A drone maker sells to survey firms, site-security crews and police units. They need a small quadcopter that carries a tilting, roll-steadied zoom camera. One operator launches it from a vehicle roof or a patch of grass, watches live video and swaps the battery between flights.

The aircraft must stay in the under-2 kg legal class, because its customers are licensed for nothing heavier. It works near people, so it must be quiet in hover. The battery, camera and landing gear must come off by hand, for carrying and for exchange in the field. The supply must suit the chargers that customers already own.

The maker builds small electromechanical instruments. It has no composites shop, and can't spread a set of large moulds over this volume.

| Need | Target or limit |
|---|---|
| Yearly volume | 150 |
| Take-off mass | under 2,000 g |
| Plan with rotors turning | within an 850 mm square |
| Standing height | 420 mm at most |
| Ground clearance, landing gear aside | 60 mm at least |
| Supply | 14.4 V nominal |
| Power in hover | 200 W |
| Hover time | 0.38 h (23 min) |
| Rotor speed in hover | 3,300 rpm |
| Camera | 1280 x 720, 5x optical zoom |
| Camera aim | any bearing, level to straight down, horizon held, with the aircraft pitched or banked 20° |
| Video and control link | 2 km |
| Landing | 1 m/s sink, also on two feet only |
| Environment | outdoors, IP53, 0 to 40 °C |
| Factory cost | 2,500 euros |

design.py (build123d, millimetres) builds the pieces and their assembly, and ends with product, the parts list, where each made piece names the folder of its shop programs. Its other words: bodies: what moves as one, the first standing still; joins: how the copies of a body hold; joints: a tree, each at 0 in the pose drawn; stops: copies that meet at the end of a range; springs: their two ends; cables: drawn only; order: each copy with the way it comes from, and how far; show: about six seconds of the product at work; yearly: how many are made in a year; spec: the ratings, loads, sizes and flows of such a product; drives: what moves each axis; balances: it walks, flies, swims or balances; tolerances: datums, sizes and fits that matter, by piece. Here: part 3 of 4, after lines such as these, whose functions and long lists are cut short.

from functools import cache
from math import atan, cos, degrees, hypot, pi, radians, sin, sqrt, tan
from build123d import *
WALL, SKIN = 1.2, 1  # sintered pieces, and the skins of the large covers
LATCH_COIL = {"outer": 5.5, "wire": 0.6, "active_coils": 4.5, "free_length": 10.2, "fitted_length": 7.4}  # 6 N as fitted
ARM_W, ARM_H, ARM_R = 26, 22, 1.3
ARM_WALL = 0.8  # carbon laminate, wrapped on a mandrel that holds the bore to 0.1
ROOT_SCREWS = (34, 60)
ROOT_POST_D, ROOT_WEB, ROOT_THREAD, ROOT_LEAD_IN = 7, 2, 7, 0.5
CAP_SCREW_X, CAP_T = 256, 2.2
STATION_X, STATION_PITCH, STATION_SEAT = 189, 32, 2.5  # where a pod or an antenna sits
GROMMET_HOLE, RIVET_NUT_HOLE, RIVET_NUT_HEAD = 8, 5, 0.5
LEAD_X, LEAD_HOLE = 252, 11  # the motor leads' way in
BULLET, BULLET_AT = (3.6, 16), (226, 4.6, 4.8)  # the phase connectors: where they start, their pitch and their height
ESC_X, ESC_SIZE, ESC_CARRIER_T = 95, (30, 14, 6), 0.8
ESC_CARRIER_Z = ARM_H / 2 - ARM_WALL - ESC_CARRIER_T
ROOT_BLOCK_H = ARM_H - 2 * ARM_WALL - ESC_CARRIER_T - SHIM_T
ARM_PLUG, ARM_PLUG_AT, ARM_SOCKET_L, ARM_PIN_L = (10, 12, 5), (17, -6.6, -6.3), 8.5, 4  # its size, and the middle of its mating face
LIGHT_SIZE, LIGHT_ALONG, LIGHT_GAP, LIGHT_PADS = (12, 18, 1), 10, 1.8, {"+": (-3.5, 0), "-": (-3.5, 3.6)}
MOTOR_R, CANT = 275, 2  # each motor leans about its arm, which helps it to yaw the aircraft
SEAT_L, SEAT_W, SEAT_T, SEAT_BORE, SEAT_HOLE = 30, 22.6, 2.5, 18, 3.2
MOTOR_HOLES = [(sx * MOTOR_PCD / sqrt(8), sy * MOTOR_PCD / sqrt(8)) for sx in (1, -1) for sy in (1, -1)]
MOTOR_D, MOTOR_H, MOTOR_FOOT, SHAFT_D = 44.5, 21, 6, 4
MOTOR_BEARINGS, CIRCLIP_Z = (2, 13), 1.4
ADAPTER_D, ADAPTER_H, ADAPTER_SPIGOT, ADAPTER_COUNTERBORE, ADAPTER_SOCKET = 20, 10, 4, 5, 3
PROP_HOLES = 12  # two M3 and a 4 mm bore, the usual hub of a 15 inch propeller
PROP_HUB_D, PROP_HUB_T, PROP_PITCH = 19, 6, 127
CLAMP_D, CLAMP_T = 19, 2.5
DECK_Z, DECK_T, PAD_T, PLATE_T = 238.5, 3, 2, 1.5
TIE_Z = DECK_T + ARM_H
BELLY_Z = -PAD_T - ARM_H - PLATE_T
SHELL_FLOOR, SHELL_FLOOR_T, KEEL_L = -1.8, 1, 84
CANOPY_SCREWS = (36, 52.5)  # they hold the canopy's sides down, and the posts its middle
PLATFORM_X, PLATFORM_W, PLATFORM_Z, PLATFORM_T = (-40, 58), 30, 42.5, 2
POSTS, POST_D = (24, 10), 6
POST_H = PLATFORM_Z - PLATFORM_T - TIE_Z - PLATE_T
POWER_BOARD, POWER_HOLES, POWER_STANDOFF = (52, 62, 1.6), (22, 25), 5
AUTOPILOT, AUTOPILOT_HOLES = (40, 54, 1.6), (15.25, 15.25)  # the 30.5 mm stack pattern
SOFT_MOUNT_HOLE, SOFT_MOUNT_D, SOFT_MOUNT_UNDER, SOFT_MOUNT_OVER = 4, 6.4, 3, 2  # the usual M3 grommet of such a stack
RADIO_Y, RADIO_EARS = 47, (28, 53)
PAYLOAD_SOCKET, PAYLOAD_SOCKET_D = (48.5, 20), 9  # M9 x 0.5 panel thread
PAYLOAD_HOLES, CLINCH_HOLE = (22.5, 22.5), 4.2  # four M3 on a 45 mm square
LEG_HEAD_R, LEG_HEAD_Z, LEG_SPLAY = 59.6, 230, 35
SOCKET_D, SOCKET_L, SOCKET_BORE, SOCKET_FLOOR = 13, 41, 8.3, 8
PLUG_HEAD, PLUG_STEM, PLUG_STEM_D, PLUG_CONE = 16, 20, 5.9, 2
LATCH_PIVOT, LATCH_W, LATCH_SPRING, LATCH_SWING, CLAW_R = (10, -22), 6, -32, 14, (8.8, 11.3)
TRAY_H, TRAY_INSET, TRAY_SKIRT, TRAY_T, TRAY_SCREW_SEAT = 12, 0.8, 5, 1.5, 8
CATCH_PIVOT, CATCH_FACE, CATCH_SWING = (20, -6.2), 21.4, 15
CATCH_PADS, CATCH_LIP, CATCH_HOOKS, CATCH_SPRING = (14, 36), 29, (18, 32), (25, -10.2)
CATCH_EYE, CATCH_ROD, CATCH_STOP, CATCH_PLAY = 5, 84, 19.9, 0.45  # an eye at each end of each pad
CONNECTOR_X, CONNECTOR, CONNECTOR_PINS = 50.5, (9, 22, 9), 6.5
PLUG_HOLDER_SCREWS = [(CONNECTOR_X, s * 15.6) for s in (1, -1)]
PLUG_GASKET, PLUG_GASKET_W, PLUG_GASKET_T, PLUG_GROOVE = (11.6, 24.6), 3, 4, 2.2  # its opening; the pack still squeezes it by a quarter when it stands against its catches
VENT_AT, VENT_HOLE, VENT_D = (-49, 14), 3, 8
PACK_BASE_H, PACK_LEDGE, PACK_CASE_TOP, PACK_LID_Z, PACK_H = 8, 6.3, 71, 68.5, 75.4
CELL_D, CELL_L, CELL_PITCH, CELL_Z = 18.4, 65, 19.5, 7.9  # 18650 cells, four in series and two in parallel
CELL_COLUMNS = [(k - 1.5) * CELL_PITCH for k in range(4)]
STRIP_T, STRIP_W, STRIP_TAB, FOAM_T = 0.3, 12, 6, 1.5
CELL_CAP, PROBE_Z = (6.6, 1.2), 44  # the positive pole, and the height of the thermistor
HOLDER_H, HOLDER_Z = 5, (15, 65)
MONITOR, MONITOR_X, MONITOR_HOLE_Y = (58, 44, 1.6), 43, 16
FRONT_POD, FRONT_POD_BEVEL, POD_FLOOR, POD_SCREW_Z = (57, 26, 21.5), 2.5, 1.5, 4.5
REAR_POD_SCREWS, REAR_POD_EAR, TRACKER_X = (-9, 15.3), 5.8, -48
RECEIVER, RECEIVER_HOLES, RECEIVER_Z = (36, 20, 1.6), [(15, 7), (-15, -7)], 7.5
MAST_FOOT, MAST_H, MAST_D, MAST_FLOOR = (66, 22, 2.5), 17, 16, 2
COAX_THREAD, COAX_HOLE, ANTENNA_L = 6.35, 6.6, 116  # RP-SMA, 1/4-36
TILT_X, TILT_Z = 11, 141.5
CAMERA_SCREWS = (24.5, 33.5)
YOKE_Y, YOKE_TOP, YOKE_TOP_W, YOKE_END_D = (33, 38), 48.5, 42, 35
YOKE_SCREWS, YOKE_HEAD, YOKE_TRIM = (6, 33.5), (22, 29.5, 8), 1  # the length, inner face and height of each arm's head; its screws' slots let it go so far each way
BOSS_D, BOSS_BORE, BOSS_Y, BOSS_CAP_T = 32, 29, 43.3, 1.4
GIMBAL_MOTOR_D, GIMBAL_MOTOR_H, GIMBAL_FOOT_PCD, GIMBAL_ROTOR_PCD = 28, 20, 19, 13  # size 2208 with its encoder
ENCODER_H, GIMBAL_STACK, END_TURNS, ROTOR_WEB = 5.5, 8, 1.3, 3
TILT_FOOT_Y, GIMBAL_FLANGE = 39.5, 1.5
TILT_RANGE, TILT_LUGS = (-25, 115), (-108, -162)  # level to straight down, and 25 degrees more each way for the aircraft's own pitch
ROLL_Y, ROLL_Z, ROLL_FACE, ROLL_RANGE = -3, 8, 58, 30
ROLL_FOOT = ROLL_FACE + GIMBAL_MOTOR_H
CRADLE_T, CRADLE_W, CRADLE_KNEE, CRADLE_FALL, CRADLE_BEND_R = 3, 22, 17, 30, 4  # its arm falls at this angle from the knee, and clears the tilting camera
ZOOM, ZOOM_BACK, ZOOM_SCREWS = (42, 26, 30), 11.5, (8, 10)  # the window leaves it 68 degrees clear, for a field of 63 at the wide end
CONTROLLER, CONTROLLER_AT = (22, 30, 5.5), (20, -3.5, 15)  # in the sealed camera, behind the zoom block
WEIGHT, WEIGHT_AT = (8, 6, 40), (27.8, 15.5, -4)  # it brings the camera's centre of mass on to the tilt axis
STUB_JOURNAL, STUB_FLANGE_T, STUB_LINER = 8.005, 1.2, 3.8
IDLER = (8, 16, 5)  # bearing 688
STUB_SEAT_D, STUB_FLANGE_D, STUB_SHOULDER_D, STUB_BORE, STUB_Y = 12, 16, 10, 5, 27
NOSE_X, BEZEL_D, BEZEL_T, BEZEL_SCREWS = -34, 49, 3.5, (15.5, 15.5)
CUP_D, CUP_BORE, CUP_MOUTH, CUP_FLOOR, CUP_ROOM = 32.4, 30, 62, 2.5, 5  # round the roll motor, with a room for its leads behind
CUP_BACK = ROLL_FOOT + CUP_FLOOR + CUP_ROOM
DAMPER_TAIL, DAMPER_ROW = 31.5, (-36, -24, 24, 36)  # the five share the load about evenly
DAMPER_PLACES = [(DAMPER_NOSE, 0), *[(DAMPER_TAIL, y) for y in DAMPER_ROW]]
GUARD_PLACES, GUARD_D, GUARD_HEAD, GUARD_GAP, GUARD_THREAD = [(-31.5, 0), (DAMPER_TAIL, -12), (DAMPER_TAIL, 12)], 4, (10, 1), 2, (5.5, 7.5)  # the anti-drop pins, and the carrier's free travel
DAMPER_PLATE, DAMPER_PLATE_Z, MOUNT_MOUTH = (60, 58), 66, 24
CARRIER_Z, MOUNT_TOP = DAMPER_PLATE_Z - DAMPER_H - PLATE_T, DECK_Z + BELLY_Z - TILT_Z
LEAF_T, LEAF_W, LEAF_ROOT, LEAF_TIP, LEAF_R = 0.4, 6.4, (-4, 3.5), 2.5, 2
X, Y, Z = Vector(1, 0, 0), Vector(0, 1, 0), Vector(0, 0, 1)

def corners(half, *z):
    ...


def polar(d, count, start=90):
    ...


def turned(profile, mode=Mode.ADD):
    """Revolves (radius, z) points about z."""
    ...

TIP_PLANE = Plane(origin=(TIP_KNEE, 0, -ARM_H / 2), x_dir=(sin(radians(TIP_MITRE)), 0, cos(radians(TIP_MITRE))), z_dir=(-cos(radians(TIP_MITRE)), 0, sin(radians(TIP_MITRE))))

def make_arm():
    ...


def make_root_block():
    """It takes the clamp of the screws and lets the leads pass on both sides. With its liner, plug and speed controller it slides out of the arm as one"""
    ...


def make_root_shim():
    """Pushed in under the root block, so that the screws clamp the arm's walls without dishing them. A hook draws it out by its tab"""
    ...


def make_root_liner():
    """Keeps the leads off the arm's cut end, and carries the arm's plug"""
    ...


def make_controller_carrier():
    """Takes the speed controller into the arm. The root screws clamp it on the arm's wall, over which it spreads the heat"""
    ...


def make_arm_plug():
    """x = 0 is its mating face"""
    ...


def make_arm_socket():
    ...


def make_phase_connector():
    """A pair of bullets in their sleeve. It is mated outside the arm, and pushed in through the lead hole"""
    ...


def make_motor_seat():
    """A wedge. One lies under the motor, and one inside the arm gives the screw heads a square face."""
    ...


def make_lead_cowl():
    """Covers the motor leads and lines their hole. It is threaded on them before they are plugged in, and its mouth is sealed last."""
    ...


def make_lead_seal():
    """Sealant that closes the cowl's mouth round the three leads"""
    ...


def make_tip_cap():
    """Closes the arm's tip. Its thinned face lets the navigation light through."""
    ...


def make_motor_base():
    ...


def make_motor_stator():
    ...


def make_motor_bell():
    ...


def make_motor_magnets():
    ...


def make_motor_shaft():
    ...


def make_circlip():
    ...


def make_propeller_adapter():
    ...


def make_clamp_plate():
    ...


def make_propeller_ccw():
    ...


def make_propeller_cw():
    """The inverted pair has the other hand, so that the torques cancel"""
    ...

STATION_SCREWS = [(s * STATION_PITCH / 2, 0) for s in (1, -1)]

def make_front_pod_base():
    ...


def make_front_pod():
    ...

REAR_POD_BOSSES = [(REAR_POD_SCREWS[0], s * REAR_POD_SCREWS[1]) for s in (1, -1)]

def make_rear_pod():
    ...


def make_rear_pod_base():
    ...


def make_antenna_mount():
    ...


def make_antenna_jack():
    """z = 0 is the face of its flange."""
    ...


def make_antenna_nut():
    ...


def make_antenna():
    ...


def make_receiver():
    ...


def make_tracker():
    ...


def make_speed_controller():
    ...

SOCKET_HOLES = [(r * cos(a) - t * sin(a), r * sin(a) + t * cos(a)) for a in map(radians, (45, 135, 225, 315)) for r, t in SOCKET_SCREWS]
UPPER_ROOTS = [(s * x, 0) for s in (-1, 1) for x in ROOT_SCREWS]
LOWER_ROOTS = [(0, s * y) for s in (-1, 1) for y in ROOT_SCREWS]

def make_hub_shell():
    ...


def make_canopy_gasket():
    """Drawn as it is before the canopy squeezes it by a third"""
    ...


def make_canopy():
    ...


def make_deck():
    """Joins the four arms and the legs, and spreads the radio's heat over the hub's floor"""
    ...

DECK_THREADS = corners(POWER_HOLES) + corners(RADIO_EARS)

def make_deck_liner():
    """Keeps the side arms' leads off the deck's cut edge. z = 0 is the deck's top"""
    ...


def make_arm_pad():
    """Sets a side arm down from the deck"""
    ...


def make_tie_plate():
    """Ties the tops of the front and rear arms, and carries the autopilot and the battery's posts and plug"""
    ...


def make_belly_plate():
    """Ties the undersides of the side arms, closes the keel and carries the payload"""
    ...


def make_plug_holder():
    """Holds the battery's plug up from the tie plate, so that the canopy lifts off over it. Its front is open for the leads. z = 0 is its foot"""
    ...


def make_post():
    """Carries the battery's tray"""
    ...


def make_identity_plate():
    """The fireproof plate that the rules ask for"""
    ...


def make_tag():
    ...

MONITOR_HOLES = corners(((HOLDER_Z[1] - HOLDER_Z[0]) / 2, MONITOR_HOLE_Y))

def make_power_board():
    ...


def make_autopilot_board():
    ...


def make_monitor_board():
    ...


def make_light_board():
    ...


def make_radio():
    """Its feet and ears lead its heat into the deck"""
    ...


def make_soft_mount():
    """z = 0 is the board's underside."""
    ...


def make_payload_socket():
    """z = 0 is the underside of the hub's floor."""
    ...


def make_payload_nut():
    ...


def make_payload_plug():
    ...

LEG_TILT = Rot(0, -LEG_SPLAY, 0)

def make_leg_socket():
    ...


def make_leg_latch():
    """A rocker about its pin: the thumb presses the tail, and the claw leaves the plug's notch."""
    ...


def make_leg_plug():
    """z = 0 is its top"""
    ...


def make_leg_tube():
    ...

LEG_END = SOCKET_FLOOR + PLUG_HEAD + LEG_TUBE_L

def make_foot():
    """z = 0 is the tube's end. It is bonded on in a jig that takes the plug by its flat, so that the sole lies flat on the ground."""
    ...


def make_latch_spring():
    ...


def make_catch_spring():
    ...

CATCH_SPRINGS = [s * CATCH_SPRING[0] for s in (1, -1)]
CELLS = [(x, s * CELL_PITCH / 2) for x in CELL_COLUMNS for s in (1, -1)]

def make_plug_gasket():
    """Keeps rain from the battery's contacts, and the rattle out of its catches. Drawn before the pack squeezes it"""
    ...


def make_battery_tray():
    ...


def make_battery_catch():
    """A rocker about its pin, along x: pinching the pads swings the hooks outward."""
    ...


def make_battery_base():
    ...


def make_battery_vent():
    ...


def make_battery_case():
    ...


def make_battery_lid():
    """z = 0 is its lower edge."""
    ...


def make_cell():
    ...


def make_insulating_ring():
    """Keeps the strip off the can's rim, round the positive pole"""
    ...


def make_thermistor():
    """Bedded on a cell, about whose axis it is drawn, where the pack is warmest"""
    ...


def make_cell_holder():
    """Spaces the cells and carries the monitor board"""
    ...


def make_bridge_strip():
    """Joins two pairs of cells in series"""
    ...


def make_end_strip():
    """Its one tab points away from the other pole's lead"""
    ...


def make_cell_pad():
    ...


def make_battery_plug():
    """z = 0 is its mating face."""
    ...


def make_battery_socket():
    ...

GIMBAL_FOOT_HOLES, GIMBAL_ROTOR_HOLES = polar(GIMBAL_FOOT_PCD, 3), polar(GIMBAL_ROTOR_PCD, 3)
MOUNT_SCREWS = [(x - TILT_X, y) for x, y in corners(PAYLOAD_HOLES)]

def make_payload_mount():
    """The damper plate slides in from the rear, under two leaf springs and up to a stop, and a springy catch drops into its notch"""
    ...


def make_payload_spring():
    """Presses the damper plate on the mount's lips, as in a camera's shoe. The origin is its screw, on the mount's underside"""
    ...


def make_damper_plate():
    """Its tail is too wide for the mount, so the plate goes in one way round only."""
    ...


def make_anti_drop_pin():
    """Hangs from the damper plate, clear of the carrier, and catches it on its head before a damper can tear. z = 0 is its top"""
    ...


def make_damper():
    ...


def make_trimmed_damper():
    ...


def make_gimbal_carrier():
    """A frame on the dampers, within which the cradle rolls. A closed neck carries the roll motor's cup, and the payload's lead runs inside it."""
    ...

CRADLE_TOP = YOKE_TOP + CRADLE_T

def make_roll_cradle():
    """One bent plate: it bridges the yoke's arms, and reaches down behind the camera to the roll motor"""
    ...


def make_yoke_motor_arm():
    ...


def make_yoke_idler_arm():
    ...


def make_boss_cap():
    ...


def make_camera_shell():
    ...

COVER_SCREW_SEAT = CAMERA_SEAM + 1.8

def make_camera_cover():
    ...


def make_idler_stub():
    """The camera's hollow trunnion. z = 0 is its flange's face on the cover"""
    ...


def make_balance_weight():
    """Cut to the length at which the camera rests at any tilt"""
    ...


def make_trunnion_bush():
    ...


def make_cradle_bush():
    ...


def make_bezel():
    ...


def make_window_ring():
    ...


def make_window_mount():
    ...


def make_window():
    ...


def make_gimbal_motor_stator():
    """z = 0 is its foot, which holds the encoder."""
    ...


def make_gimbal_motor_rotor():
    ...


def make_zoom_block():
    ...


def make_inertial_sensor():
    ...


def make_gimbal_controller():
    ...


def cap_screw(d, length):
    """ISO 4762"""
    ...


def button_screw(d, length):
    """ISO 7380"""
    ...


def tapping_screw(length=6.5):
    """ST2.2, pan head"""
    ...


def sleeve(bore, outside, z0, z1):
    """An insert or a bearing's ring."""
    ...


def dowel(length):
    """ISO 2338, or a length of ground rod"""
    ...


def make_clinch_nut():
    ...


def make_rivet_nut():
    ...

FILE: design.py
def make_grommet():
    r = GROMMET_HOLE / 2
    with BuildPart() as grommet:
        turned([(2.8, 1.2), (5, 1.2), (5.5, 0.6), (5.5, 0), (r, 0), (r, -ARM_WALL), (r + 0.6, -ARM_WALL), (r - 0.3, -ARM_WALL - 1.2), (2.8, -ARM_WALL - 1.2)])
    return grommet.part


# ======== Places

def facing(origin, way, across=None):
    return Plane(origin=origin, z_dir=way, x_dir=across).location


FLIP = Rot(180, 0, 0)
HUB = Pos(0, 0, DECK_Z)
ROTORS = ("front", "rear", "left", "right")
ARMS = [HUB * Pos(0, 0, DECK_T + ARM_H / 2) * Rot(0, 0, a) * FLIP for a in (180, 0)] + [HUB * Pos(0, 0, -PAD_T - ARM_H / 2) * Rot(0, 0, a) for a in (-90, 90)]
LEANS = (-CANT, -CANT, CANT, CANT)
WALLS = [arm * Pos(MOTOR_R, 0, 0) * Rot(lean, 0, 0) * Pos(0, 0, (ARM_H - ARM_WALL) / 2 / cos(radians(CANT))) for arm, lean in zip(ARMS, LEANS)]
SEAT_RISE = Pos(0, 0, SEAT_T + ARM_WALL / 2 / cos(radians(CANT)))
MOTORS, BACKINGS = [wall * SEAT_RISE for wall in WALLS], [wall * FLIP * SEAT_RISE for wall in WALLS]
HANDS = [Rot(0, 0, 0 if lean > 0 else 180) for lean in LEANS]
BELLS = [motor * Rot(0, 0, 90) for motor in MOTORS]
ADAPTERS = [bell * Pos(0, 0, MOTOR_H) for bell in BELLS]
PROPS = [adapter * Pos(0, 0, ADAPTER_H + PROP_HUB_T / 2) for adapter in ADAPTERS]
CLAMPS = [prop * Pos(0, 0, PROP_HUB_T / 2) for prop in PROPS]
STATIONS = [arm * Pos(STATION_X, 0, -ARM_H / 2) * FLIP for arm in ARMS]
LIGHTS = [arm * TIP_PLANE.location * Pos(LIGHT_ALONG + 1, 0, LIGHT_GAP + LIGHT_SIZE[2]) * FLIP for arm in ARMS[:2]]
QUARTERS = [Rot(0, 0, a) for a in (45, 135, 225, 315)]
LEGS = [quarter * Pos(LEG_HEAD_R, 0, LEG_HEAD_Z) * LEG_TILT for quarter in QUARTERS]
LATCHES = [leg * Pos(LATCH_PIVOT[0], 0, LATCH_PIVOT[1]) for leg in LEGS]
PACK = HUB * Pos(0, 0, PLATFORM_Z + TRAY_H)
TRAY_SIDES = [PACK * Rot(0, 0, a) for a in (0, 180)]
CATCHES = [side * Pos(0, *CATCH_PIVOT) for side in TRAY_SIDES]
CELL_PLACES = [PACK * Pos(*p, CELL_Z + CELL_L / 2) * Rot(180 * (k // 2 % 2 == 0), 0, 0) * Pos(0, 0, -CELL_L / 2) for k, p in enumerate(CELLS)]
PROBE_PLACE = PACK * Pos(*CELLS[6], PROBE_Z) * Rot(0, 0, 225)
MONITOR_PLACE = PACK * facing((MONITOR_X, 0, sum(HOLDER_Z) / 2), X, Z)
POWER_Z, AUTOPILOT_Z = DECK_T + POWER_STANDOFF, TIE_Z + PLATE_T + SOFT_MOUNT_UNDER
GIMBAL = Pos(TILT_X, 0, TILT_Z)
TILT_MOTOR = GIMBAL * facing((0, -TILT_FOOT_Y, 0), Y, -X)
ROLL_MOTOR = GIMBAL * facing((ROLL_FOOT, ROLL_Y, ROLL_Z), -X, Y)
NOSE = GIMBAL * facing((NOSE_X, 0, 0), -X, -Y)
IDLER_PLACE = GIMBAL * facing((0, YOKE_Y[0], 0), Y)
CARRIER_FLOOR, MOUNT_UNDERSIDE = GIMBAL * Pos(0, 0, CARRIER_Z + PLATE_T), GIMBAL * Pos(0, 0, MOUNT_TOP - PLATE_T)
SOCKET_PLACE = HUB * Pos(*PAYLOAD_SOCKET, SHELL_FLOOR)

if __name__ == "__main__":
    arm, root_block, seat, cowl, tip_cap, esc = make_arm(), make_root_block(), make_motor_seat(), make_lead_cowl(), make_tip_cap(), make_speed_controller()
    motor_base, stator, bell, magnets, shaft, circlip = make_motor_base(), make_motor_stator(), make_motor_bell(), make_motor_magnets(), make_motor_shaft(), make_circlip()
    esc_carrier, arm_plug, arm_socket, bullet, lead_seal = make_controller_carrier(), make_arm_plug(), make_arm_socket(), make_phase_connector(), make_lead_seal()
    catch_spring, insulating_ring, leaf, guard, shim = make_catch_spring(), make_insulating_ring(), make_payload_spring(), make_anti_drop_pin(), make_root_shim()

    adapter, clamp, propeller_cw, propeller_ccw = make_propeller_adapter(), make_clamp_plate(), make_propeller_cw(), make_propeller_ccw()
    rivet_nut, grommet, receiver, light = make_rivet_nut(), make_grommet(), make_receiver(), make_light_board()
    mast, jack, jack_nut, antenna = make_antenna_mount(), make_antenna_jack(), make_antenna_nut(), make_antenna()
    pad, post, root_liner, soft_mount, clinch_nut = make_arm_pad(), make_post(), make_root_liner(), make_soft_mount(), make_clinch_nut()
    socket, latch, spring, plug, tube, foot = make_leg_socket(), make_leg_latch(), make_latch_spring(), make_leg_plug(), make_leg_tube(), make_foot()
    catch, cell, holder, bridge, end_strip, cell_pad = make_battery_catch(), make_cell(), make_cell_holder(), make_bridge_strip(), make_end_strip(), make_cell_pad()
    long_damper, short_damper, boss_cap, gimbal_stator, gimbal_rotor = make_damper(), make_trimmed_damper(), make_boss_cap(), make_gimbal_motor_stator(), make_gimbal_motor_rotor()
    assembly = Compound(children=[
        HUB * make_hub_shell(),  # Hub shell-1
        HUB * make_deck(),  # Deck-1
        HUB * Pos(0, 0, DECK_T) * make_deck_liner(),  # Deck liner-1
        HUB * Pos(-sum(ROOT_SCREWS) / 2, 0, SHELL_FLOOR) * Rot(180, 0, 90) * make_identity_plate(),  # Identity plate-1
        HUB * Pos(-44, -17.5, SHELL_FLOOR + SHELL_FLOOR_T) * make_tag(),  # RFID tag-1
        SOCKET_PLACE * make_payload_socket(),  # Payload socket-1
        HUB * Pos(*PAYLOAD_SOCKET) * make_payload_nut(),  # Payload socket nut-1
        SOCKET_PLACE * make_payload_plug(),  # Payload plug-1
        *[place * arm for place in ARMS],  # Arm
        *[place * Pos(sum(ROOT_SCREWS) / 2, 0, ESC_CARRIER_Z - ROOT_BLOCK_H) * root_block for place in ARMS],  # Root block
        *[place * Pos(0, 0, ARM_WALL - ARM_H / 2) * shim for place in ARMS],  # Root shim
        *[place * root_liner for place in ARMS],  # Root liner
        *[place * Pos(*ARM_PLUG_AT) * arm_plug for place in ARMS],  # Arm plug
        *[place * Pos(*ARM_PLUG_AT) * arm_socket for place in ARMS],  # Arm socket
        *[place * Pos(0, 0, ESC_CARRIER_Z) * esc_carrier for place in ARMS],  # Controller carrier
        *[place * Pos(sum(ROOT_SCREWS) / 2, 0, ARM_H / 2) * pad for place in ARMS[2:]],  # Arm pad
        *[place * Pos(ESC_X, 0, ESC_CARRIER_Z) * FLIP * esc for place in ARMS],  # Speed controller
        *[place * Pos(BULLET_AT[0], k * BULLET_AT[1], BULLET_AT[2]) * bullet for place in ARMS for k in (-1, 0, 1)],  # Phase connector
        *[place * hand * seat for pair in (MOTORS, BACKINGS) for place, hand in zip(pair, HANDS)],  # Motor seat
        *[place * Pos(LEAD_X, 0, ARM_H / 2) * cowl for place in ARMS],  # Lead cowl
        *[place * Pos(LEAD_X, 0, ARM_H / 2) * lead_seal for place in ARMS],  # Lead seal
        *[place * tip_cap for place in ARMS[:2]],  # Light cap
        *[place * tip_cap for place in ARMS[2:]],  # Tip cap
        *[place * light for place in LIGHTS],  # Light board
        *[place * Pos(CAP_SCREW_X, 0, -ARM_H / 2) * FLIP * tapping_screw() for place in ARMS],  # Cap screw
        *[place * motor_base for place in MOTORS],  # Motor base
        *[place * stator for place in MOTORS],  # Motor stator
        *[place * Pos(0, 0, z) * sleeve(SHAFT_D, 9, 0, 4) for place in MOTORS for z in MOTOR_BEARINGS],  # Motor bearing
        *[place * bell for place in BELLS],  # Motor bell
        *[place * magnets for place in BELLS],  # Motor magnets
        *[place * shaft for place in BELLS],  # Motor shaft
        *[place * Pos(0, 0, CIRCLIP_Z) * circlip for place in BELLS],  # Motor circlip
        *[place * Pos(*p) * button_screw(3, 10) for place in BACKINGS for p in MOTOR_HOLES],  # Motor screw, thread lock
        *[place * adapter for place in ADAPTERS],  # Propeller adapter
        *[place * Pos(*p, ADAPTER_H - ADAPTER_COUNTERBORE) * button_screw(3, 8) for place in ADAPTERS for p in polar(PROP_HOLES, 2)],  # Adapter screw, thread lock
        *[place * FLIP * propeller_cw for place in PROPS[:2]],  # Propeller CW
        *[place * propeller_ccw for place in PROPS[2:]],  # Propeller CCW
        *[place * clamp for place in CLAMPS],  # Clamp plate
        *[place * Pos(*p, CLAMP_T) * cap_screw(3, 14) for place in CLAMPS for p in polar(PROP_HOLES, 2, 0)],  # Clamp screw, nylon patch
        *[place * Pos(*p) * rivet_nut for place in STATIONS for p in STATION_SCREWS],  # Rivet nut
        *[place * grommet for place in STATIONS],  # Grommet
        *[place * Pos(*p, STATION_SEAT) * button_screw(3, 8) for place in STATIONS for p in STATION_SCREWS],  # Station screw, nylon patch
        STATIONS[0] * make_front_pod_base(),  # Front pod base-1
        STATIONS[0] * make_front_pod(),  # Front pod-1
        *[STATIONS[0] * facing((s * FRONT_POD[0] / 2, 0, POD_SCREW_Z), s * X) * tapping_screw() for s in (1, -1)],  # Front pod screw
        STATIONS[1] * make_rear_pod_base(),  # Rear pod base-1
        STATIONS[1] * make_rear_pod(),  # Rear pod-1
        *[STATIONS[1] * Pos(*p) * FLIP * tapping_screw() for p in REAR_POD_BOSSES],  # Rear pod screw
        STATIONS[1] * Pos(TRACKER_X, 0, POD_FLOOR) * make_tracker(),  # Tracker-1
        *[place * Pos(0, 0, RECEIVER_Z) * receiver for place in STATIONS[:2]],  # Satellite receiver
        *[place * Pos(*p, RECEIVER_Z + RECEIVER[2]) * tapping_screw() for place in STATIONS[:2] for p in RECEIVER_HOLES],  # Receiver screw
        *[place * mast for place in STATIONS[2:]],  # Antenna mount
        *[place * Pos(0, 0, MAST_H - MAST_FLOOR) * jack for place in STATIONS[2:]],  # Antenna jack
        *[place * Pos(0, 0, MAST_H) * jack_nut for place in STATIONS[2:]],  # Antenna nut
        *[place * Pos(0, 0, MAST_H + 1.6) * antenna for place in STATIONS[2:]],  # Antenna
        *[HUB * Pos(*p, 0) * FLIP * button_screw(3, 10) for p in UPPER_ROOTS],  # Deck screw, thread lock
        *[HUB * Pos(*p, DECK_T) * button_screw(3, 12) for p in LOWER_ROOTS],  # Pad screw, thread lock
        HUB * Pos(0, 0, BELLY_Z) * make_belly_plate(),  # Belly plate-1
        *[HUB * Pos(*p) * clinch_nut for p in corners(PAYLOAD_HOLES, BELLY_Z + PLATE_T)],  # Clinch nut
        *[HUB * Pos(*p, BELLY_Z) * FLIP * button_screw(3, 8) for p in LOWER_ROOTS],  # Belly screw, thread lock
        HUB * Pos(0, 0, TIE_Z) * make_tie_plate(),  # Tie plate-1
        *[HUB * Pos(*p) * FLIP * clinch_nut for p in corners(AUTOPILOT_HOLES, TIE_Z)],  # Tie clinch nut
        *[HUB * Pos(*p, TIE_Z + PLATE_T) * button_screw(3, 8) for p in UPPER_ROOTS],  # Tie screw, thread lock
        HUB * Pos(0, 0, TIE_Z + PLATE_T) * make_plug_holder(),  # Plug holder-1
        *[HUB * Pos(*p, TIE_Z) * FLIP * tapping_screw() for p in PLUG_HOLDER_SCREWS],  # Holder screw
        *[HUB * Pos(*p) * post for p in corners(POSTS, TIE_Z + PLATE_T)],  # Post
        *[HUB * Pos(*p) * FLIP * button_screw(3, 8) for p in corners(POSTS, TIE_Z)],  # Post screw, thread lock
        *[HUB * Pos(*p) * sleeve(3.2, 5, 0, POWER_STANDOFF) for p in corners(POWER_HOLES, DECK_T)],  # Standoff
        HUB * Pos(0, 0, POWER_Z) * make_power_board(),  # Power board-1
        *[HUB * Pos(*p) * soft_mount for p in corners(AUTOPILOT_HOLES, AUTOPILOT_Z)],  # Soft mount
        HUB * Pos(0, 0, AUTOPILOT_Z) * make_autopilot_board(),  # Autopilot board-1
        *[HUB * Pos(*p) * button_screw(3, 10) for p in corners(POWER_HOLES, POWER_Z + POWER_BOARD[2]) + corners(AUTOPILOT_HOLES, AUTOPILOT_Z + AUTOPILOT[2] + SOFT_MOUNT_OVER)],  # Board screw, thread lock
        HUB * Pos(0, RADIO_Y, DECK_T) * make_radio(),  # Radio-1
        *[HUB * Pos(s * RADIO_EARS[0], RADIO_EARS[1], DECK_T + 3) * button_screw(3, 6) for s in (1, -1)],  # Radio screw, thread lock
        HUB * make_canopy_gasket(),  # Canopy gasket-1
        HUB * make_canopy(),  # Canopy-1
        *[HUB * Pos(*p) * FLIP * sleeve(2.5, 3.5, -4, 0) for p in corners(CANOPY_SCREWS, DECK_T)],  # Canopy insert
        *[HUB * Pos(*p) * FLIP * button_screw(2.5, 8) for p in corners(CANOPY_SCREWS, SHELL_FLOOR)],  # Canopy screw, nylon patch
        *[place * socket for place in LEGS],  # Leg socket
        *[HUB * Pos(*p, SHELL_FLOOR) * sleeve(3, 4, -5, 0) for p in SOCKET_HOLES],  # Socket insert
        *[HUB * Pos(*p, DECK_T) * button_screw(3, 10) for p in SOCKET_HOLES],  # Socket screw, thread lock
        *[place * latch for place in LATCHES],  # Leg latch
        *[place * facing((0, -7, 0), Y) * dowel(14) for place in LATCHES],  # Latch pin
        *[place * facing((SOCKET_D / 2, 0, LATCH_SPRING), X) * spring for place in LEGS],  # Latch spring
        *[place * Pos(0, 0, -SOCKET_FLOOR) * plug for place in LEGS],  # Leg plug
        *[place * Pos(0, 0, -SOCKET_FLOOR - PLUG_HEAD) * tube for place in LEGS],  # Leg tube
        *[place * Pos(0, 0, -LEG_END) * foot for place in LEGS],  # Foot
        PACK * make_battery_tray(),  # Battery tray-1
        *[PACK * Pos(*p) * button_screw(3, 12) for p in corners(POSTS, -TRAY_SCREW_SEAT)],  # Tray screw, nylon patch
        PACK * Pos(CONNECTOR_X, 0, 0) * make_battery_plug(),  # Battery plug-1
        PACK * Pos(CONNECTOR_X, 0, -PLUG_GROOVE) * make_plug_gasket(),  # Plug gasket-1
        *[place * catch for place in CATCHES],  # Battery catch
        *[place * facing((-CATCH_ROD / 2, 0, 0), X) * dowel(CATCH_ROD) for place in CATCHES],  # Catch pin
        *[side * facing((x, PLATFORM_W / 2, CATCH_SPRING[1]), Y) * catch_spring for side in TRAY_SIDES for x in CATCH_SPRINGS],  # Catch spring
        PACK * make_battery_base(),  # Battery base-1
        PACK * Pos(*VENT_AT, WALL) * make_battery_vent(),  # Battery vent-1
        PACK * Pos(0, 0, PACK_LEDGE) * make_battery_case(),  # Battery case-1
        PACK * Pos(0, 0, PACK_LID_Z) * make_battery_lid(),  # Battery lid-1
        PACK * Pos(CONNECTOR_X, 0, 0) * make_battery_socket(),  # Battery socket-1
        *[place * cell for place in CELL_PLACES],  # Cell
        *[place * Pos(0, 0, CELL_L - CELL_CAP[1]) * insulating_ring for place in CELL_PLACES],  # Insulating ring
        PROBE_PLACE * make_thermistor(),  # Cell thermistor-1
        *[PACK * Pos(0, 0, z) * holder for z in HOLDER_Z],  # Cell holder
        *[PACK * Pos(x, 0, z) * bridge for x, z in ((0, CELL_Z - STRIP_T), (-CELL_PITCH, CELL_Z + CELL_L), (CELL_PITCH, CELL_Z + CELL_L))],  # Bridge strip
        *[PACK * Pos(x, 0, CELL_Z - STRIP_T) * Rot(0, 0, turn) * end_strip for x, turn in zip(CELL_COLUMNS[::3], (180, 0))],  # End strip
        *[PACK * Pos(0, 0, z) * cell_pad for z in (CELL_Z - STRIP_T - FOAM_T, CELL_Z + CELL_L + STRIP_T)],  # Cell pad
        MONITOR_PLACE * make_monitor_board(),  # Battery monitor board-1
        *[MONITOR_PLACE * Pos(*p, MONITOR[2]) * tapping_screw() for p in MONITOR_HOLES],  # Monitor screw
        GIMBAL * make_payload_mount(),  # Payload mount-1
        *[MOUNT_UNDERSIDE * Pos(*p) * Rot(0, 0, 180) * leaf for p in MOUNT_SCREWS[:2]],  # Payload spring
        *[MOUNT_UNDERSIDE * Pos(*p, -t) * FLIP * button_screw(3, 5) for p, t in zip(MOUNT_SCREWS, (LEAF_T, LEAF_T, 0, 0))],  # Mount screw, nylon patch
        GIMBAL * Pos(0, 0, DAMPER_PLATE_Z) * make_damper_plate(),  # Damper plate-1
        CARRIER_FLOOR * Pos(*DAMPER_PLACES[0]) * long_damper,  # Damper-1
        *[CARRIER_FLOOR * Pos(*p) * short_damper for p in DAMPER_PLACES[1:]],  # Side damper
        GIMBAL * make_gimbal_carrier(),  # Gimbal carrier-1
        *[GIMBAL * Pos(*p, DAMPER_PLATE_Z) * guard for p in GUARD_PLACES],  # Anti-drop pin
        *[GIMBAL * Pos(*p, DAMPER_PLATE_Z + PLATE_T) * cap_screw(2, 6) for p in GUARD_PLACES],  # Pin screw, thread lock
        GIMBAL * facing((CUP_BACK, ROLL_Y, ROLL_Z), X) * boss_cap,  # Roll cap-1
        GIMBAL * make_yoke_motor_arm(),  # Yoke motor arm-1
        GIMBAL * make_yoke_idler_arm(),  # Yoke idler arm-1
        *[GIMBAL * Pos(*p) * tapping_screw(9.5) for p in corners(YOKE_SCREWS, CRADLE_TOP)],  # Yoke screw
        *[GIMBAL * facing((0, s * BOSS_Y, 0), s * Y) * boss_cap for s in (-1, 1)],  # Boss cap
        TILT_MOTOR * gimbal_stator,  # Tilt motor stator-1
        TILT_MOTOR * gimbal_rotor,  # Tilt motor rotor-1
        ROLL_MOTOR * gimbal_stator,  # Roll motor stator-1
        ROLL_MOTOR * gimbal_rotor,  # Roll motor rotor-1
        *[TILT_MOTOR * Pos(*p, -GIMBAL_FLANGE) * FLIP * cap_screw(2, 4) for p in GIMBAL_FOOT_HOLES],  # Tilt stator screw, thread lock
        *[TILT_MOTOR * Pos(*p, GIMBAL_MOTOR_H + GIMBAL_FLANGE) * cap_screw(2, 4) for p in GIMBAL_ROTOR_HOLES],  # Tilt rotor screw, thread lock
        *[ROLL_MOTOR * Pos(*p, -CUP_FLOOR) * FLIP * cap_screw(2, 6) for p in GIMBAL_FOOT_HOLES],  # Roll stator screw, thread lock
        *[ROLL_MOTOR * Pos(*p, GIMBAL_MOTOR_H + CRADLE_T) * cap_screw(2, 6) for p in GIMBAL_ROTOR_HOLES],  # Roll rotor screw, thread lock
        ROLL_MOTOR * Pos(0, 0, GIMBAL_MOTOR_H + CRADLE_T) * FLIP * make_cradle_bush(),  # Cradle bush-1
        IDLER_PLACE * sleeve(10.8, IDLER[1], 0, IDLER[2]),  # Idler outer ring-1
        IDLER_PLACE * sleeve(IDLER[0], 10.6, 0, IDLER[2]),  # Idler inner ring-1
        GIMBAL * facing((0, STUB_Y, 0), Y) * make_idler_stub(),  # Idler stub-1
        GIMBAL * facing((0, STUB_Y - STUB_FLANGE_T, 0), Y) * make_trunnion_bush(),  # Trunnion bush-1
        GIMBAL * make_camera_shell(),  # Camera shell-1
        GIMBAL * make_camera_cover(),  # Camera cover-1
        *[GIMBAL * facing((x, COVER_SCREW_SEAT, z), Y) * tapping_screw() for x, z in corners(CAMERA_SCREWS)],  # Cover screw
        NOSE * make_bezel(),  # Bezel-1
        NOSE * make_window_ring(),  # Window ring-1
        NOSE * Pos(0, 0, 1) * make_window_mount(),  # Window mount-1
        NOSE * Pos(0, 0, 1) * make_window(),  # Window-1
        *[NOSE * Pos(*p) * sleeve(2, 3, -3, 0) for p in corners(BEZEL_SCREWS)],  # Bezel insert
        *[NOSE * Pos(*p, BEZEL_T) * cap_screw(2, 6) for p in corners(BEZEL_SCREWS)],  # Bezel screw, nylon patch
        GIMBAL * make_roll_cradle(),  # Roll cradle-1
        GIMBAL * make_zoom_block(),  # Zoom camera block-1
        *[GIMBAL * facing((ZOOM_BACK + GIMBAL_FLANGE, y, z), X) * cap_screw(2, 4) for y, z in corners(ZOOM_SCREWS)],  # Zoom screw, nylon patch
        GIMBAL * Pos(ZOOM_BACK - 11.5, 0, ZOOM[2] / 2) * make_inertial_sensor(),  # Inertial sensor-1
        GIMBAL * Pos(*CONTROLLER_AT) * make_gimbal_controller(),  # Gimbal controller-1
        GIMBAL * Pos(*WEIGHT_AT) * make_balance_weight(),  # Balance weight-1
    ])


# ======== Product

PALE, DARK, ANODISED = "#d3d3c9 paint", "#2e2e2f paint", "#262628 anodised"


def point(place, p=(0, 0, 0)):
    return [round(v, 3) for v in (place * Pos(*p)).position]


def heading(place, way):
    return [round(v, 5) for v in (place * Pos(*way)).position - place.position]


def copies(name, count, group=0):
    """The group-th run of count copies of a piece."""
    return [f"{name}-{group * count + k + 1}" for k in range(count)]


def made(folder, material, finish, **more):
    return {"folder": folder, "material": material, "finish": finish, **more}


def bought(name, finish, material, grams, **more):
    return {"bought": name, "finish": finish, "material": material, "grams": grams, **more}


def threads(d, pitch, places, z0, z1, male=False):
    return [{"male": male, "d": d, "pitch": pitch, "from": [*p, z0], "to": [*p, z1]} for p in places]


def black(name):
    return {"bought": name, "finish": "black zinc flake"}


AL, ROOT_HOLES = "aluminium 6061-T6", [(x - sum(ROOT_SCREWS) / 2, 0) for x in ROOT_SCREWS]
OUTRUNNER = "brushless outrunner motor 4006, 18N24P, 450 rpm/V, 14.4 V 16 A"
TILT_UNIT, ROLL_UNIT = (f"brushless gimbal motor 2208 with 14-bit magnetic encoder, hollow shaft, 12 V 0.6 A ({axis})" for axis in ("tilt", "roll"))
BATTERY_CONNECTOR, PAYLOAD_CONNECTOR, FILTER = "keyed battery connector, 2 x 60 A and 4 data contacts", "keyed push-pull connector, 10 contacts, 3 A", "coated glass protective filter, 29 mm"
ARM_CONNECTOR = "keyed connector, 2 x 20 A and 2 signal contacts"

pieces = {
    "Hub shell": made("hub_shell", "PA12", "#3c3c3c paint"),
    "Deck": made("deck", "aluminium 7075-T6", ANODISED, threads=threads(3, 0.5, DECK_THREADS, DECK_T, 0)),
    "Deck liner": made("deck_liner", "PA12", "#2e2e2f plastic"),
    "Identity plate": made("identity_plate", "stainless steel 304", "stainless steel"),
    "RFID tag": bought("UHF RFID tag 26 x 9, self-adhesive", "white plastic", "ABS", 0.5),
    "Payload socket": bought(PAYLOAD_CONNECTOR + ", panel socket", "black plastic", "PA6", 2.5, threads=threads(PAYLOAD_SOCKET_D, 0.5, [(0, 0)], 0, 9, True)),
    "Payload socket nut": bought("panel nut M9 x 0.5", "steel", "brass", 0.7, threads=threads(PAYLOAD_SOCKET_D, 0.5, [(0, 0)], 0, 2)),
    "Payload plug": bought(PAYLOAD_CONNECTOR + ", cable plug", "black plastic", "PA6", 3),
    # Whatever metal touches the carbon is anodised or stainless
    "Arm": bought("roll-wrapped carbon fibre tube 26 x 22 x 0.8, twill, cut and drilled by its supplier", "#29292b plastic", "carbon fibre", 28.4),
    "Root block": made("root_block", AL, ANODISED, threads=threads(3, 0.5, ROOT_HOLES, 0, ROOT_THREAD) + threads(3, 0.5, ROOT_HOLES, ROOT_BLOCK_H, ROOT_BLOCK_H - ROOT_THREAD)),
    "Root shim": made("root_shim", "aluminium 5052-H32", ANODISED),
    "Root liner": made("root_liner", "PA12", "#2e2e2f plastic"),
    "Arm plug": bought(ARM_CONNECTOR + ", plug", "yellow plastic", "PA6", 1.3),
    "Arm socket": bought(ARM_CONNECTOR + ", socket", "yellow plastic", "PA6", 1.2),
    "Controller carrier": made("controller_carrier", "aluminium 5052-H32", ANODISED),
    "Phase connector": bought("2 mm bullet connector pair, 20 A, in heat-shrink sleeves", "black plastic", "brass", 0.4),
    "Lead seal": bought("polyurethane sealant", "black rubber", "rubber", 0.1),
    "Arm pad": made("arm_pad", AL, ANODISED),
    "Speed controller": bought("brushless speed controller (ESC) 20 A, 4S, sensorless, potted, on thermal tape", "blue plastic", "FR4", 7),
    "Motor seat": made("motor_seat", AL, ANODISED),
    "Lead cowl": made("lead_cowl", "PA12", DARK),
    "Light cap": made("tip_cap", "PA12", "#deded6 plastic"),
    "Tip cap": made("tip_cap", "PA12", "#2e2e2f plastic"),
    "Light board": made("light_board", "FR4", "white"),
    "Cap screw": black("TAPPING 2.2x6.5"),
    "Motor base": bought(OUTRUNNER, ANODISED, "aluminium", 7.5, threads=threads(3, 0.5, MOTOR_HOLES, 0, MOTOR_FOOT)),
    "Motor stator": bought(OUTRUNNER, "#35261f paint", "copper", 33),
    "Motor bearing": bought(OUTRUNNER, "steel", "steel", 1),
    "Motor bell": bought(OUTRUNNER, ANODISED, "aluminium", 13, threads=threads(3, 0.5, polar(PROP_HOLES, 2), MOTOR_H, MOTOR_H - 3.5)),
    "Motor magnets": bought(OUTRUNNER, "#55565a paint", "steel", 6),
    "Motor shaft": bought(OUTRUNNER, "steel", "stainless steel", 2.2),
    "Motor circlip": bought(OUTRUNNER, "steel", "steel", 0.1),
    "Motor screw, thread lock": black("ISO7380 M3x10"),
    "Propeller adapter": made("propeller_adapter", AL, ANODISED, threads=threads(3, 0.5, polar(PROP_HOLES, 2, 0), ADAPTER_H, 0)),
    "Adapter screw, thread lock": black("ISO7380 M3x8"),
    "Propeller CW": bought("carbon fibre propeller 15 x 5, clockwise", "#333335 plastic", "carbon fibre", 21),
    "Propeller CCW": bought("carbon fibre propeller 15 x 5, counter-clockwise", "#333335 plastic", "carbon fibre", 21),
    "Clamp plate": made("clamp_plate", AL, ANODISED),
    "Clamp screw, nylon patch": black("ISO4762 M3x14"),
    "Rivet nut": bought("stainless blind rivet nut M3, small head, for composites", "stainless steel", "stainless steel", 0.7, threads=threads(3, 0.5, [(0, 0)], RIVET_NUT_HEAD, -6.5)),
    "Grommet": bought("rubber grommet for an 8 mm hole", "black rubber", "rubber EPDM", 0.2),
    "Station screw, nylon patch": black("ISO7380 M3x8"),
    "Front pod base": made("front_pod_base", "PA12", "#2e2e2f plastic"),
    "Front pod": made("front_pod", "PA12", DARK),
    "Front pod screw": black("TAPPING 2.2x6.5"),
    "Rear pod base": made("rear_pod_base", "PA12", "#2e2e2f plastic"),
    "Rear pod": made("rear_pod", "PA12", DARK),
    "Rear pod screw": black("TAPPING 2.2x6.5"),
    "Tracker": bought("cellular position tracker 5 V 0.3 W, on foam tape", "grey plastic", "ABS", 11),
    "Satellite receiver": bought("GNSS receiver with 18 mm patch and compass, 5 V 0.2 W", "#b9a98a plastic", "FR4", 9),
    "Receiver screw": black("TAPPING 2.2x6.5"),
    "Antenna mount": made("antenna_mount", "PA12", DARK),
    "Antenna jack": bought("RP-SMA bulkhead jack on a coaxial pigtail", "brass", "brass", 3, threads=threads(COAX_THREAD, 0.706, [(0, 0)], 0, 10, True)),
    "Antenna nut": bought("RP-SMA jack nut 1/4-36", "blackened steel", "brass", 0.4, threads=threads(COAX_THREAD, 0.706, [(0, 0)], 0, 1.6)),
    "Antenna": bought("5 GHz sleeved dipole antenna with RP-SMA plug", "#303032 plastic", "TPE", 8, threads=threads(COAX_THREAD, 0.706, [(0, 0)], 0, 6.4)),
    "Deck screw, thread lock": black("ISO7380 M3x10"),
    "Pad screw, thread lock": black("ISO7380 M3x12"),
    "Belly plate": made("belly_plate", AL, ANODISED),
    "Clinch nut": {"bought": "CLINCH M3"},
    "Belly screw, thread lock": black("ISO7380 M3x8"),
    "Tie plate": made("tie_plate", AL, ANODISED),
    "Tie clinch nut": {"bought": "CLINCH M3"},
    "Tie screw, thread lock": black("ISO7380 M3x8"),
    "Plug holder": made("plug_holder", "PA12", "#2e2e2f plastic"),
    "Holder screw": black("TAPPING 2.2x6.5"),
    "Post": bought("round spacer M3 x 14, tapped through", "aluminium", "aluminium", 0.8, threads=threads(3, 0.5, [(0, 0)], 0, POST_H)),
    "Post screw, thread lock": black("ISO7380 M3x8"),
    "Standoff": bought("spacer sleeve 3.2 x 5 x 5", "aluminium", "aluminium", 0.2),
    "Power board": made("power_board", "FR4", "green"),
    "Soft mount": bought("silicone anti-vibration grommet M3 x 6.6 for a 4 mm board hole", "black rubber", "silicone", 0.2),
    "Autopilot board": made("autopilot_board", "FR4", "green"),
    "Board screw, thread lock": black("ISO7380 M3x10"),
    "Radio": bought("5 GHz video and telemetry radio with encoder, 2 x 2, AES-128, 9 to 24 V 4 W", "aluminium", "aluminium", 28),
    "Radio screw, thread lock": black("ISO7380 M3x6"),
    "Canopy gasket": bought("self-adhesive extra-soft silicone foam sealing strip 3 x 3, 10 kPa at 25%", "black foam", "foam", 1.3),
    "Canopy": made("canopy", "PA12", PALE),
    "Canopy insert": {"bought": "INSERT M2.5x4"},
    "Canopy screw, nylon patch": black("ISO7380 M2.5x8"),
    "Leg socket": made("leg_socket", "PA12", "#262628 plastic"),
    "Socket insert": {"bought": "INSERT M3x5"},
    "Socket screw, thread lock": black("ISO7380 M3x10"),
    "Leg latch": made("leg_latch", "PA12", "#262628 plastic"),
    "Latch pin": {"bought": "ISO2338 2x14", "finish": "stainless steel"},
    "Latch spring": made("latch_spring", "stainless steel 304", "stainless steel"),
    "Leg plug": made("leg_plug", "aluminium 7075-T6", ANODISED),
    "Leg tube": bought("roll-wrapped carbon fibre tube 8 x 6 x 250", "#29292b plastic", "carbon fibre", 8.5),
    "Foot": made("foot", "rubber EPDM", "black rubber"),
    "Battery tray": made("battery_tray", "PA12", "#33332f plastic"),
    "Tray screw, nylon patch": black("ISO7380 M3x12"),
    "Battery plug": bought(BATTERY_CONNECTOR + ", plug", "yellow plastic", "PA6", 5),
    "Plug gasket": made("plug_gasket", "foam", "black foam"),
    "Battery catch": made("battery_catch", "PA12", "#1c1c1c plastic"),
    "Catch pin": bought("ground stainless steel rod 2 h9 x 84", "stainless steel", "stainless steel", 2.1),
    "Catch spring": made("catch_spring", "stainless steel 304", "stainless steel"),
    # The pack's three housings take the flame-retardant grade of this powder
    "Battery base": made("battery_base", "PA12", PALE),
    "Battery vent": bought("self-adhesive vent membrane on a polyester ring, 8 mm", "white plastic", "PET", 0.05),
    "Battery case": made("battery_case", "PA12", PALE),
    "Battery lid": made("battery_lid", "PA12", PALE),
    "Battery socket": bought(BATTERY_CONNECTOR + ", socket", "yellow plastic", "PA6", 5),
    "Cell": bought("lithium-ion battery cell 18650, 3.6 V 3.0 Ah, 30 A continuous, 17 milliohm", "#3f7f5a plastic", "steel", 47),
    "Insulating ring": bought("self-adhesive fish-paper insulating ring for 18 mm cans", "#5f7f6a plastic", "card", 0.06),
    "Cell thermistor": bought("NTC thermistor 10k on leads, in thermal adhesive", "black plastic", "ABS", 0.2),
    "Cell holder": made("cell_holder", "PA12", "#2e2e2f plastic"),
    "Bridge strip": made("bridge_strip", "copper", "copper"),
    "End strip": made("end_strip", "copper", "copper"),
    "Cell pad": made("cell_pad", "foam", "black foam"),
    "Battery monitor board": made("monitor_board", "FR4", "green"),
    "Monitor screw": black("TAPPING 2.2x6.5"),
    "Payload mount": made("payload_mount", "PA12", "#262628 plastic"),

    "Payload spring": made("payload_spring", "stainless spring steel 301", "stainless steel", flexible=True),
    "Mount screw, nylon patch": black("ISO7380 M3x5"),
    "Damper plate": made("damper_plate", AL, ANODISED),
    "Damper": bought("silicone gimbal damper ball with pull tail, 100 g", "black rubber", "silicone", 1),
    "Side damper": bought("silicone gimbal damper ball, 100 g", "black rubber", "silicone", 1),
    "Anti-drop pin": made("anti_drop_pin", AL, ANODISED, threads=threads(2, 0.4, [(0, 0)], 0, -GUARD_THREAD[0])),
    "Pin screw, thread lock": black("ISO4762 M2x6"),
    "Roll cap": made("boss_cap", "PA12", DARK),
    "Gimbal carrier": made("gimbal_carrier", "PA12", "#262628 plastic"),
    "Gimbal controller": bought("two-axis brushless gimbal controller, 8 to 18 V 1.5 A, on foam tape", "blue plastic", "FR4", 7),
    "Yoke motor arm": made("yoke_motor_arm", "PA12", PALE),
    "Yoke idler arm": made("yoke_idler_arm", "PA12", PALE),
    "Yoke screw": black("TAPPING 2.2x9.5"),
    "Boss cap": made("boss_cap", "PA12", PALE),
    **{f"{axis} motor stator": bought(name, ANODISED, "aluminium", 25, threads=threads(2, 0.4, GIMBAL_FOOT_HOLES, 0, 4.2)) for axis, name in (("Tilt", TILT_UNIT), ("Roll", ROLL_UNIT))},
    **{f"{axis} motor rotor": bought(name, "#c8c8c2 paint", "aluminium", 15, threads=threads(2, 0.4, GIMBAL_ROTOR_HOLES, GIMBAL_MOTOR_H, GIMBAL_MOTOR_H - ROTOR_WEB)) for axis, name in (("Tilt", TILT_UNIT), ("Roll", ROLL_UNIT))},
    **{f"{axis} {part} screw, thread lock": black(f"ISO4762 M2x{length}") for axis, length in (("Tilt", 4), ("Roll", 6)) for part in ("stator", "rotor")},
    "Cradle bush": bought("short flanged nylon cable bush for a 5 mm hole", "white plastic", "PA6", 0.05),
    "Idler outer ring": {"bought": "BEARING 688"},
    "Idler inner ring": {"bought": "BEARING 688"},
    "Idler stub": made("idler_stub", AL, "aluminium"),
    "Trunnion bush": bought("flanged nylon cable bush for a 5 mm hole", "white plastic", "PA6", 0.1),
    "Camera shell": made("camera_shell", "PA12", PALE),
    "Camera cover": made("camera_cover", "PA12", PALE),
    "Cover screw": {"bought": "TAPPING 2.2x6.5", "finish": "stainless steel"},
    "Bezel": made("bezel", "acetal (POM)", "#33332f plastic"),
    "Window ring": made("window_ring", "PA12", "#dcdcd6 paint"),
    "Window mount": bought(FILTER, "#38383c paint", "aluminium", 2.3),
    "Window": bought(FILTER, "#3b3d68 plastic", "glass", 1.7),
    "Bezel insert": {"bought": "INSERT M2x3"},
    "Bezel screw, nylon patch": {"bought": "ISO4762 M2x6", "finish": "stainless steel"},
    "Roll cradle": made("roll_cradle", "aluminium 5052-H32", ANODISED),
    "Zoom camera block": bought("block camera 1280 x 720, 5x optical zoom, 63 to 14 degrees diagonal, 12 V 2 W", "black plastic", "ABS", 48,
                                threads=[{"male": False, "d": 2, "pitch": 0.4, "from": [ZOOM_BACK, *p], "to": [ZOOM_BACK - 4, *p]} for p in corners(ZOOM_SCREWS)]),
    "Zoom screw, nylon patch": black("ISO4762 M2x4"),
    "Inertial sensor": bought("inertial sensor module (IMU), 3.3 V, on tape", "blue plastic", "FR4", 0.6),
    "Balance weight": made("balance_weight", "brass C360", "brass"),
}

PROPELLERS = copies("Propeller CW", 2) + copies("Propeller CCW", 2)
TIP_CAPS = copies("Light cap", 2) + copies("Tip cap", 2)
CELL_PACK = copies("Cell", 8) + copies("Insulating ring", 8) + ["Cell thermistor-1"] + copies("Cell holder", 2) + copies("Bridge strip", 3) + copies("End strip", 2) + copies("Cell pad", 2) + copies("Monitor screw", 4) + ["Battery monitor board-1"]
# The gimbal's carrier floats on its dampers, and counts here as part of the frame
bodies = {
    "frame": ["Hub shell-1", "Deck-1"],
    **{f"{name} rotor": [f"{piece}-{k + 1}" for piece in ("Motor bell", "Motor magnets", "Motor shaft", "Motor circlip", "Propeller adapter", "Clamp plate")]
       + [PROPELLERS[k]] + copies("Adapter screw, thread lock", 2, k) + copies("Clamp screw, nylon patch", 2, k) for k, name in enumerate(ROTORS)},
    "yoke": ["Roll cradle-1", "Roll motor rotor-1", "Yoke motor arm-1", "Yoke idler arm-1", "Tilt motor stator-1", "Idler outer ring-1",
             *copies("Boss cap", 2), *copies("Yoke screw", 4), *copies("Roll rotor screw, thread lock", 3), *copies("Tilt stator screw, thread lock", 3), "Cradle bush-1"],
    "camera": ["Camera shell-1", "Camera cover-1", "Tilt motor rotor-1", "Idler inner ring-1", "Idler stub-1", "Trunnion bush-1", "Bezel-1", "Window ring-1", "Window mount-1", "Window-1", "Zoom camera block-1", "Inertial sensor-1",
               "Gimbal controller-1", "Balance weight-1", *copies("Cover screw", 4), *copies("Bezel insert", 4), *copies("Bezel screw, nylon patch", 4), *copies("Tilt rotor screw, thread lock", 3), *copies("Zoom screw, nylon patch", 4)],
    "battery": ["Battery base-1", "Battery vent-1", "Battery case-1", "Battery lid-1", "Battery socket-1", *CELL_PACK],
    **{f"catch {k}": [f"Battery catch-{k}"] for k in (1, 2)},
    **{f"latch {k}": [f"Leg latch-{k}"] for k in (1, 2, 3, 4)},
    **{f"leg {k}": [f"Leg plug-{k}", f"Leg tube-{k}", f"Foot-{k}"] for k in (1, 2, 3, 4)},
}

# "glue" is also the tape of the self-adhesive parts, and the bead of sealant, which peels off for service, at the tip caps, the lead cowls, the boss caps,
# the camera's cover and window ring, and where the front and rear arms leave the hub
# "press" is also the heat-set inserts, the grip of the arms' connectors, and the payload plug's push-pull latch
# The battery's plug stands on foam tape, which lets it float.
# The idler bearing is bonded into its play with the yoke screwed up, which brings it in line with the tilt motor.
joins = [["Identity plate-1", "Hub shell-1", "glue"], ["RFID tag-1", "Hub shell-1", "glue"], ["Deck liner-1", "Deck-1", "glue"], ["Payload plug-1", "Payload socket-1", "press"],
         ["Canopy gasket-1", "Hub shell-1", "glue"], ["Tracker-1", "Rear pod base-1", "glue"], ["Battery vent-1", "Battery base-1", "glue"],
         ["Battery socket-1", "Battery base-1", "glue"], ["Battery case-1", "Battery base-1", "glue"], ["Battery lid-1", "Battery case-1", "glue"],
         ["Cell pad-1", "Battery base-1", "glue"], ["Cell pad-2", "Battery lid-1", "glue"], ["Cell thermistor-1", "Cell-7", "glue"],
         ["Battery plug-1", "Plug holder-1", "glue"], ["Plug gasket-1", "Battery tray-1", "glue"], ["Window ring-1", "Camera shell-1", "glue"],
         ["Damper plate-1", "Payload mount-1", "snap"], ["Gimbal controller-1", "Camera shell-1", "glue"], ["Boss cap-1", "Yoke motor arm-1", "glue"], ["Boss cap-2", "Yoke idler arm-1", "glue"],
         ["Idler outer ring-1", "Yoke idler arm-1", "glue"], ["Idler inner ring-1", "Idler stub-1", "press"], ["Idler stub-1", "Camera cover-1", "glue"],
         ["Camera cover-1", "Camera shell-1", "glue"], ["Trunnion bush-1", "Idler stub-1", "glue"], ["Window mount-1", "Window ring-1", "glue"], ["Inertial sensor-1", "Zoom camera block-1", "glue"],
         ["Balance weight-1", "Camera shell-1", "glue"], ["Cradle bush-1", "Roll cradle-1", "glue"], ["Roll cap-1", "Gimbal carrier-1", "glue"]]
for k in range(4):
    n = k + 1
    joins += [[f"{piece}-{n}", f"{on}-{n}", "glue"] for piece, on in (("Root liner", "Root block"), ("Arm plug", "Root liner"), ("Controller carrier", "Root block"), ("Speed controller", "Controller carrier"),
                                                                      ("Lead cowl", "Arm"), ("Lead seal", "Lead cowl"))]
    joins += [[f"Arm socket-{n}", f"Arm plug-{n}", "press"], [f"Motor seat-{n + 4}", f"Arm-{n}", "glue"], [TIP_CAPS[k], f"Arm-{n}", "glue"]]
    joins += [[nut, f"Arm-{n}", "crimp"] for nut in copies("Rivet nut", 2, k)] + [[f"Grommet-{n}", f"Arm-{n}", "snap"]]
    joins += [[insert, f"Leg socket-{n}", "press"] for insert in copies("Socket insert", 3, k)] + [[f"Latch pin-{n}", f"Leg socket-{n}", "glue"]]
    joins += [[f"Leg plug-{n}", f"Leg tube-{n}", "glue"], [f"Foot-{n}", f"Leg tube-{n}", "glue"]]
    joins += [[f"Clinch nut-{n}", "Belly plate-1", "press"], [f"Tie clinch nut-{n}", "Tie plate-1", "press"], [f"Soft mount-{n}", "Autopilot board-1", "snap"]]
    joins += [[f"Canopy insert-{n}", "Canopy-1", "press"], [f"Bezel insert-{n}", "Camera shell-1", "press"]]
    joins += [[cell, strip, "weld"] for cell in copies("Cell", 2, k) for strip in (("End strip-1", "Bridge strip-1", "Bridge strip-1", "End strip-2")[k], f"Bridge strip-{2 + k // 2}")]
    joins += [[cell, holder, "glue"] for cell in copies("Cell", 2, k) for holder in copies("Cell holder", 2)]
joins += [[ring, cell, "glue"] for ring, cell in zip(copies("Insulating ring", 8), copies("Cell", 8))]
for n in (1, 2):
    joins += [[f"Light board-{n}", f"Light cap-{n}", "glue"], [f"Catch pin-{n}", "Battery tray-1", "glue"], [f"Arm-{n}", "Hub shell-1", "glue"]]
DAMPER_COPIES = ["Damper-1", *copies("Side damper", len(DAMPER_ROW))]
joins += [[ball, plate, "snap"] for ball in DAMPER_COPIES for plate in ("Gimbal carrier-1", "Damper plate-1")]

joints = [{"name": f"{name} rotor", "type": "hinge", "on": "frame", "moves": f"{name} rotor", "at": point(motor, (0, 0, MOTOR_H / 2)), "axis": heading(motor, Z if lean > 0 else -Z)}
          for name, motor, lean in zip(ROTORS, MOTORS, LEANS)]
# Roll is the outer axis, so it takes out the aircraft's bank at every tilt.
joints += [{"name": "camera roll", "type": "hinge", "on": "frame", "moves": "yoke", "at": point(ROLL_MOTOR, (0, 0, GIMBAL_MOTOR_H / 2)), "axis": [1, 0, 0], "range": [-ROLL_RANGE, ROLL_RANGE]},
           {"name": "camera tilt", "type": "hinge", "on": "yoke", "moves": "camera", "at": point(GIMBAL), "axis": [0, -1, 0], "range": list(TILT_RANGE)}]
joints += [{"name": f"catch {k + 1}", "type": "hinge", "on": "frame", "moves": f"catch {k + 1}", "at": point(place), "axis": heading(place, -X), "range": [0, CATCH_SWING]} for k, place in enumerate(CATCHES)]
joints += [{"name": "battery", "type": "slide", "on": "frame", "moves": "battery", "at": point(PACK), "axis": [0, 0, 1], "range": [0, 20], "comes_out": True,
            "after": {"catch 1": CATCH_SWING, "catch 2": CATCH_SWING}, "holds_by": "hand"}]  # seated, the catches hold it; only once it is lifted, the hand
for k, (leg, latch) in enumerate(zip(LEGS, LATCHES), 1):
    joints += [{"name": f"latch {k}", "type": "hinge", "on": "frame", "moves": f"latch {k}", "at": point(latch), "axis": heading(latch, Y), "range": [0, LATCH_SWING]},
               {"name": f"leg {k}", "type": "slide", "on": "frame", "moves": f"leg {k}", "at": point(leg, (0, 0, -SOCKET_L / 2)), "axis": heading(leg, -Z), "range": [0, 40], "comes_out": True, "lifted": True,
                "after": {f"latch {k}": LATCH_SWING}, "holds_by": [f"Leg latch-{k}", f"Leg plug-{k}"]}]

stops = [{"joint": f"catch {k}", "at": at, "between": [f"Battery catch-{k}", "Battery tray-1"]} for k in (1, 2) for at in (0, CATCH_SWING)]
stops += [{"joint": f"latch {k}", "at": at, "between": [f"Leg latch-{k}", f"Leg socket-{k}"]} for k in (1, 2, 3, 4) for at in (0, LATCH_SWING)]
stops += [{"joint": f"leg {k}", "at": 0, "between": [f"Leg plug-{k}", f"Leg socket-{k}"]} for k in (1, 2, 3, 4)] + [{"joint": "battery", "at": 0, "between": ["Battery base-1", "Battery tray-1"]}]

springs = [{"copy": f"Latch spring-{k}", "from": ["frame", point(leg, (SOCKET_D / 2, 0, LATCH_SPRING))], "to": [f"latch {k}", point(leg, (SOCKET_D / 2 + LATCH_COIL["fitted_length"], 0, LATCH_SPRING))]} for k, leg in enumerate(LEGS, 1)]
springs += [{"copy": f"Catch spring-{2 * k + j + 1}", "from": ["frame", point(side, (x, PLATFORM_W / 2, CATCH_SPRING[1]))], "to": [f"catch {k + 1}", point(side, (x, CATCH_FACE, CATCH_SPRING[1]))]}
            for k, side in enumerate(TRAY_SIDES) for j, x in enumerate(CATCH_SPRINGS)]

# The rotors' peak takes 13 A each, 26 A a cell; the pack then sags by 2.3 V, and gives the top speed while it is over half full.
drives = [{"joint": f"{name} rotor", "by": [f"Motor stator-{k}", f"Motor bell-{k}"], "rated": 0.2, "peak": 0.28, "speed": 5500 * 6} for k, name in enumerate(ROTORS, 1)]
drives += [{"joint": "camera tilt", "by": ["Tilt motor stator-1", "Tilt motor rotor-1"], "rated": 0.03, "peak": 0.05, "speed": 60},
           {"joint": "camera roll", "by": ["Roll motor stator-1", "Roll motor rotor-1"], "rated": 0.03, "peak": 0.05, "speed": 100}]
